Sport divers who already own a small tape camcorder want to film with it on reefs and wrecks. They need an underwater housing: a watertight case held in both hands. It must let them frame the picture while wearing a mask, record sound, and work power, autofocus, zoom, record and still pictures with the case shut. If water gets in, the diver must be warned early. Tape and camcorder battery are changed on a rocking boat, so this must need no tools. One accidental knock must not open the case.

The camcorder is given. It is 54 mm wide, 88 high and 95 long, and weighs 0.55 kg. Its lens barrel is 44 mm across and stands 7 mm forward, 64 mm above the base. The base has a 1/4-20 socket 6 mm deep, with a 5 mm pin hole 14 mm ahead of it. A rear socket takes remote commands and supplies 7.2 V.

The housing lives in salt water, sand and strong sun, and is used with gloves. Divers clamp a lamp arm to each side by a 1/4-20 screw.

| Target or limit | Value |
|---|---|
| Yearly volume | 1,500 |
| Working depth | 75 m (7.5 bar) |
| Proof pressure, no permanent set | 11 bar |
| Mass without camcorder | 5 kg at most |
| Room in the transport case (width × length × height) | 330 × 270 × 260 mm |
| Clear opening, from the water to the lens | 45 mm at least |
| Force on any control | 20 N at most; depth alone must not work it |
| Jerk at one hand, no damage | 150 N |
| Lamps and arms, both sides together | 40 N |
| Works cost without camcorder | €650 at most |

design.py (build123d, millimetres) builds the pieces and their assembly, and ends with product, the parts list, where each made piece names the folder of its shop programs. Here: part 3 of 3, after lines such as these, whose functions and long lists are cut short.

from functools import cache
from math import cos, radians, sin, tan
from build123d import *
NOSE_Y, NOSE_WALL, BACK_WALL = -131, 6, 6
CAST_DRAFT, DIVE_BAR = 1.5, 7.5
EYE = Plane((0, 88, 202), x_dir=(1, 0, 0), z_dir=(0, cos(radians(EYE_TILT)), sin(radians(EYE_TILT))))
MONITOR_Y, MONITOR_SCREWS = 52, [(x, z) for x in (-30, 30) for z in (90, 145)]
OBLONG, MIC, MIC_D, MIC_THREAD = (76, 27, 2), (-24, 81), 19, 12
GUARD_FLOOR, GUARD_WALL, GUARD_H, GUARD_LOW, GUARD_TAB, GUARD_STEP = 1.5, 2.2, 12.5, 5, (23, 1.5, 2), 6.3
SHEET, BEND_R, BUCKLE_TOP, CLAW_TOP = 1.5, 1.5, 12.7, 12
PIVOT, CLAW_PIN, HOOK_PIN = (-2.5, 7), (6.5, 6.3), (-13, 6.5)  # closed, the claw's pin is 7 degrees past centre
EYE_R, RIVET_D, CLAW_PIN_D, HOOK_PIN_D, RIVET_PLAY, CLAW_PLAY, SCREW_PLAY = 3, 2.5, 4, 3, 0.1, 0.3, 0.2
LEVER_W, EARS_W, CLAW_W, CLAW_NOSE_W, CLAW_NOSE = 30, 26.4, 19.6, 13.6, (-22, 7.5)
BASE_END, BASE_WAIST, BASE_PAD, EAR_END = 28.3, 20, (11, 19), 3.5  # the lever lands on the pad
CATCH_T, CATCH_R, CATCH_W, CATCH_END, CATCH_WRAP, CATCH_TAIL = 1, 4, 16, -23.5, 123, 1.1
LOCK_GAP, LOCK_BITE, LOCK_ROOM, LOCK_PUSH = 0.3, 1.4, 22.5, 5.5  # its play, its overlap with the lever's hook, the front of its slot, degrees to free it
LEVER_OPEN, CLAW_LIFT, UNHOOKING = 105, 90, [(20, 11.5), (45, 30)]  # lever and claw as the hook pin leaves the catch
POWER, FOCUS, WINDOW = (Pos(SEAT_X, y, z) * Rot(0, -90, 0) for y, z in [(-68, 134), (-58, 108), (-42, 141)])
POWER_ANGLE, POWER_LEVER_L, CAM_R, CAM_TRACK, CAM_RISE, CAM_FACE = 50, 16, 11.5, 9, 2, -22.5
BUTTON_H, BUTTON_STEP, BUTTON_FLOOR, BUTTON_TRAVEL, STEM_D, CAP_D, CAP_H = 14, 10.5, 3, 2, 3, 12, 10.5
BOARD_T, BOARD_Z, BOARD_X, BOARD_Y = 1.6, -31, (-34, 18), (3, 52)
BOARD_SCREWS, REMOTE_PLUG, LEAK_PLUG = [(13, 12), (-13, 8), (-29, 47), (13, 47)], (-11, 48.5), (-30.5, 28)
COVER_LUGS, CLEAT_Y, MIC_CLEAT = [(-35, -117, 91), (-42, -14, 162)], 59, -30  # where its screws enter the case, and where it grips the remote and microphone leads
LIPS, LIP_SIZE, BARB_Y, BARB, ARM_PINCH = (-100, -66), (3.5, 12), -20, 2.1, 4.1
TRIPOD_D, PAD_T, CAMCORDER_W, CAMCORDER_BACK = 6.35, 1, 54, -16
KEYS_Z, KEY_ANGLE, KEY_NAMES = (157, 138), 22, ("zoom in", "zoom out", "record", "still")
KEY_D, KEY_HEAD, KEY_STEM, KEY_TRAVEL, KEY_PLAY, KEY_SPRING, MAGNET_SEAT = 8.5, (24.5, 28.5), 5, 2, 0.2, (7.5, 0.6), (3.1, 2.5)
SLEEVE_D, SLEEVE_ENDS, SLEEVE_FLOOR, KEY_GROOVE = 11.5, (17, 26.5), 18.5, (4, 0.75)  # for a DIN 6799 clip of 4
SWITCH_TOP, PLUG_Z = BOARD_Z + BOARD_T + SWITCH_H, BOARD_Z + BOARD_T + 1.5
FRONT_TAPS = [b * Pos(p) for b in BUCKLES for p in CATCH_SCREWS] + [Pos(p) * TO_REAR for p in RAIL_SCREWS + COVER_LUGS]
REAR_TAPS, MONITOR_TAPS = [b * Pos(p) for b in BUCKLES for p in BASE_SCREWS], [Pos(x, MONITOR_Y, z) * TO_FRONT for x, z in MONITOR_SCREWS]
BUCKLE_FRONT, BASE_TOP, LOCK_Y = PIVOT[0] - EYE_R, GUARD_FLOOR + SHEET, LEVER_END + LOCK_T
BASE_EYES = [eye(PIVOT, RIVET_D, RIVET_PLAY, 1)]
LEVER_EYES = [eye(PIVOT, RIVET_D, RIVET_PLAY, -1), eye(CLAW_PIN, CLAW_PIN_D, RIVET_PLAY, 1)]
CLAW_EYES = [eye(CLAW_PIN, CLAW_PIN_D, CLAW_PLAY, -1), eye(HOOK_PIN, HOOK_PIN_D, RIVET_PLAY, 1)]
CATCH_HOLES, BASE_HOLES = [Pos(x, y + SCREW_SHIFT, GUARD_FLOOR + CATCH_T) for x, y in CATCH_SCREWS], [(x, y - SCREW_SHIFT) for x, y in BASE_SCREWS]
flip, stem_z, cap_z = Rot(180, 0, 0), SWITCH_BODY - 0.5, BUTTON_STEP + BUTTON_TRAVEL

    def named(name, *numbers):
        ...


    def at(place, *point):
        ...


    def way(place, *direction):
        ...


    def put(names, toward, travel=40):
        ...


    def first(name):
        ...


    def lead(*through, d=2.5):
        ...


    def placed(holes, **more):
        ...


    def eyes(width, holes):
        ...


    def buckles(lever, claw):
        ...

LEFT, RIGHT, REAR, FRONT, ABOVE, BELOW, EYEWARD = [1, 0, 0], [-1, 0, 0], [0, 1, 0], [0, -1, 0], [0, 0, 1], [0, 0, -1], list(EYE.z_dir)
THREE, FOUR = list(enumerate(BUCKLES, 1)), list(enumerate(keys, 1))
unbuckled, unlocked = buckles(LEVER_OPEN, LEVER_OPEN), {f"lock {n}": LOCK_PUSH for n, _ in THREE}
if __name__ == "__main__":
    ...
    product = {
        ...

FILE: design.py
        "stops": [
            {"joint": "rear", "at": 0, "between": ["Rear case-1", "Front case-1"]}, {"joint": "camera", "at": 0, "between": ["Camera base-1", "Rail-1"]},
            {"joint": "lid", "at": 0, "between": ["Battery lid-1", "Sender tube-1"]},
            *[{"joint": f"lever {n}", "at": end, "between": [f"Buckle lever-{n}", f"Buckle base-{n}"]} for n, _ in THREE for end in (0, LEVER_OPEN)],
            *[{"joint": "power", "at": angle, "between": ["Power lever-1", f"Stop pin-{n}"]} for n, angle in ((1, 0), (2, POWER_ANGLE))],
            *[{"joint": "autofocus", "at": end, "between": [f"Button {n}-1", "Button body-1"]} for end, n in ((0, "clip"), (BUTTON_TRAVEL, "cap"))],
            *[{"joint": KEY_NAMES[n - 1], "at": end, "between": pair} for n, _ in FOUR for end, pair in ((0, [f"Key clip-{n}", f"Key sleeve-{n}"]), (KEY_TRAVEL, [f"Key-{n}", "Sender tube-1"]))],
        ],
        "springs": [{"copy": "Button spring-1", "from": ["frame", at(FOCUS, 0, 0, BUTTON_FLOOR + 0.5)], "to": ["button", at(FOCUS, 0, 0, cap_z)]},
                    *[{"copy": f"Key spring-{n}", "from": ["frame", at(p, 0, 0, SLEEVE_FLOOR)], "to": [f"key {n}", at(p, 0, 0, KEY_HEAD[0])]} for n, p in FOUR]],
        "cables": [  # the first three have several cores each; they plug into the camcorder's back, in the shell's mouth, and are unplugged before it is drawn out
            lead(*[("frame", at(POWER, REMOTE_PLUG[0], y, PLUG_Z), REAR) for y in (BOARD_Y[1], CLEAT_Y + 3)], ("frame", [-16, 8, 120], LEFT), ("camera", [0, CAMCORDER_BACK, 120], FRONT), d=3.5),
            lead(("frame", [MIC[0], NOSE_Y + MIC_THREAD, MIC[1]], REAR), ("frame", [-31, -100, 82], REAR), ("frame", [-32, -45, 90], REAR),  # behind the board cover, to its cleat
                 *[("frame", at(POWER, MIC_CLEAT, y, PLUG_Z), REAR) for y in (CLEAT_Y - 3, CLEAT_Y + 3)], ("frame", [-18, 8, 104], LEFT), ("camera", [-4, CAMCORDER_BACK, 104], FRONT), d=3.5),
            lead(("rear", [0, MONITOR_Y - 34, 100], FRONT), ("rear", [-24, 12, 84], BELOW), ("rear", [-20, 36, 62], REAR), ("rear", [20, 36, 62], FRONT),  # a loop, so that the rear shell can lie beside
                 ("rear", [28, 12, 84], ABOVE), ("camera", [22, CAMCORDER_BACK, 108], FRONT)),
            *[lead(("frame", at(POWER, BOARD_X[0], LEAK_PLUG[1] + side / 2, PLUG_Z), BELOW), ("frame", [-35, side - 25, 74], BELOW), ("frame", [-26, side - 24, 66.5], LEFT),
                   ("frame", [side - 14, -22, 56], BELOW), ("frame", [2 * side - 14, -6, 45.5], REAR), d=1)
              for side in (-1, 1)],  # leak probe: the two bared ends are taped to the painted floor
        ],
        "carries": [{"on": named("Shoe", 1, 2), "newtons": 40}],
        # The pressure acts from outside, the mass is without the camcorder, and the sender's 3 V and the monitor's pack are supplies of their own
        "spec": {"size": [297, None, None], "grams": 4300, "ip": 68, "volts": 7.2, "mates": [[f"{n}-1", "1/4-20"] for n in ("Camera screw", "Front case", "Shoe")],
                 "loads": [{"in": f"{n} case-1", "bar": DIVE_BAR} for n in ("Front", "Rear")]},
        "tolerances": {
            **{case: {"features": placed([(at(p, 0, 0, -3), 3) for p in taps])} for case, taps in (("Front case", FRONT_TAPS[:6]), ("Rear case", REAR_TAPS))},
            "Catch": {"datums": [[0, CATCH_END + 1, GUARD_FLOOR], [0, HOOK_PIN[0] + HOOK_PIN_D / 2, HOOK_PIN[1]]], "features": placed([(at(p, 0, 0, -CATCH_T / 2), 3 + SCREW_PLAY) for p in CATCH_HOLES])},
            "Buckle base": {"datums": [[0, EAR_END, GUARD_FLOOR], *[[x, y + (3 + SCREW_PLAY) / 2, BASE_TOP - SHEET / 2] for x, y in BASE_HOLES]], "features": eyes(EARS_W, BASE_EYES)},
            "Buckle lever": {"features": eyes(LEVER_W, LEVER_EYES)},
            "Buckle claw": {"features": eyes(CLAW_W, CLAW_EYES)},
        },
        "order": [
            {"group": "sender", "steps": [first("Sender board"), put("Plus contact", FRONT), put("Return contact", REAR), put("Sender plug", ABOVE), put("Sender tube", BELOW, 150)]},
            {"group": "lid", "steps": [first("Battery lid"), put("Lid ring", ABOVE), put("Minus contact", ABOVE)]},
            *[{"group": f"key {n}", "steps": [first(f"Key-{n}"), *[put(f"{name}-{n}", way(p, 0, 0, -1)) for name in ("Magnet", "Key spring", "Key sleeve")], put(f"Key clip-{n}", way(p, -1, 0, 0))]} for n, p in FOUR],
            {"group": "bearing", "steps": [first("Power bearing"), put("Shaft ring", RIGHT)]},
            {"group": "shaft", "steps": [first("Power shaft"), put("Power lever", RIGHT), put("Shaft screw-1", RIGHT), put("Wave washer", LEFT)]},
            {"group": "button", "steps": [first("Button body"), put("Button stem", LEFT), put("Stem ring", RIGHT), put("Button washer", RIGHT), put("Button spring", RIGHT), put("Button cap", RIGHT), put("Button clip", REAR)]},
            {"group": "window", "steps": [first("Sensor window"), put("Window ring", LEFT)]},
            {"group": "board", "steps": [first("Main board"), *[put([f"Switch-{n}", f"Switch stem-{n}"], RIGHT) for n in (1, 2)], put("Board cover", LEFT), put("Leaf spring", RIGHT), put(named("Board screw", *range(1, 7)), RIGHT)]},
            {"group": "front", "steps": [
                first("Front case"), put("Front glass", FRONT), put("Front glass ring", FRONT), put("Wall ring-3", FRONT), put("Microphone", FRONT), put("Front protector", FRONT, 60),
                put("Lens ring", REAR, 130), put("Bottom guard", BELOW), put(named("Wall ring", 1, 2), RIGHT), put("@bearing", RIGHT), put("@button", RIGHT),
                put(named("Stop pin", 1, 2), RIGHT), put("@shaft", RIGHT),
                put("Shaft clip", REAR, 80), {"put": ["Power cam-1"], "path": [[10, 0, 0], [0, 90, 0]]}, {"put": ["Shaft screw-2"], "path": [[10, 0, 0], [0, 90, 0]]},
                put("@window", RIGHT), put("Window clip", REAR, 60),
                put("Rail", REAR, 130), {"put": ["@board"], "path": [[8, 0, 0], [0, 130, 0]]}, put(named("Lug screw", *range(1, 6)), REAR, 130),
                *[put(names, way(b, 0, 0, 1)) for n, b in THREE for names in (f"Front guard-{n}", named("Collar", 2 * n - 1, 2 * n), f"Catch-{n}", named("Catch screw", 2 * n - 1, 2 * n))], put("Main ring", REAR)]},
            *[{"group": f"buckle {n}", "steps": [
                first(f"Buckle base-{n}"), {"put": [f"Safety catch-{n}"], "path": [way(b, 0, -4, 0), way(b, 0, 0, 30)]}, put(named("Buckle screw", 2 * n - 1, 2 * n), way(b, 0, 0, 1)),
                {"put": [f"Buckle lever-{n}"], "path": [way(b, 0, LOCK_BITE + LOCK_GAP, 0), way(b, 0, 0, 30)]},
                *[put(f"Pivot rivet-{2 * n - k}", way(b, side, 0, 0)) for k, side in ((1, 1), (0, -1))],
                put(f"Buckle claw-{n}", way(b, 0, 0, 1)), put([f"Claw pin-{n}", f"Hook pin-{n}"], way(b, 1, 0, 0))]} for n, b in THREE],
            {"group": "rear", "steps": [
                first("Rear case"), put("Rear glass", EYEWARD), put("Rear glass ring", EYEWARD), put("Rear protector", EYEWARD, 90), put("Rear foot", BELOW), put(named("Locating pin", 1, 2), FRONT),
                {"put": ["Monitor-1"], "path": [list(EYE.z_dir * -52), [0, -50, 0]]}, put(named("Monitor screw", 1, 2, 3, 4), FRONT, 70),
                *[put(names, way(b, 0, 0, 1)) for n, b in THREE for names in (f"Rear guard-{n}", named("Collar", 2 * n + 5, 2 * n + 6), f"@buckle {n}")]]},
            {"group": "camera", "steps": [first("Camera base"), put("Camera screw", BELOW), put("Camera clip", RIGHT), put("Camera pad", ABOVE), put("Camcorder", ABOVE)]},
            {"group": "loaded", "steps": [{"put": ["@front"]}, put("@camera", REAR, 130)]},
            {"group": "case", "steps": [{"put": ["@rear"]}, {**put("@loaded", FRONT, 60), "aside": {f"{name}-{n}": way(b, 0, 0, 7.5) for name in ("Buckle claw", "Hook pin") for n, b in THREE}}]},
            *[{"group": f"shoe {n}", "steps": [first(f"Shoe-{n}"), put(named("Shoe screw", 2 * n - 1, 2 * n), ABOVE), put(f"Nut plate-{n}", BELOW)]} for n in (1, 2)],
            first("Keel"), put(named("Foot cap", 1, 2), FRONT, 50), put("Curved foot", BELOW), put(named("Foot screw", 1, 2, 3, 4), BELOW), put("Block", ABOVE), put("Tripod knob", BELOW), put("Knob ring", ABOVE),
            put("Left grip inner", LEFT), put("@shoe 1", LEFT), put("Left grip outer", LEFT), put(named("Keel washer", 1, 2), LEFT), put(named("Keel screw", 1, 2), LEFT), put(named("Grip screw", 1, 2, 3, 4), RIGHT),
            put("Right grip inner", RIGHT), put("@sender", RIGHT), put("@shoe 2", RIGHT), put("Right grip outer", RIGHT), put(named("Keel washer", 3, 4), RIGHT),
            put([*named("Grip screw", 5, 6), *named("Keel screw", 3, 4)], RIGHT), *[put(f"@key {n}", way(p, 0, 0, 1)) for n, p in FOUR],
            *[{"put": [f"Cell-{n}"], "from": BELOW, "travel": 150} for n in (2, 1)], put("@lid", BELOW), put("@case", ABOVE, 180),
        ],
        "show": [
            {"move": {"power": POWER_ANGLE, "autofocus": BUTTON_TRAVEL, "record": KEY_TRAVEL}, "seconds": 0.6}, {"move": {"power": 0, "autofocus": 0, "record": 0}, "seconds": 0.5},
            {"move": unlocked, "seconds": 0.3}, *[{"move": buckles(*step), "seconds": 0.3} for step in UNHOOKING], {"move": {**unbuckled, **dict.fromkeys(unlocked, 0)}, "seconds": 0.4},
            {"move": {"rear": 170}, "seconds": 1.5}, {"move": {"left arm": ARM_PINCH, "right arm": ARM_PINCH}, "seconds": 0.3}, {"move": {"camera": 110}, "seconds": 1.5},
        ],
    }
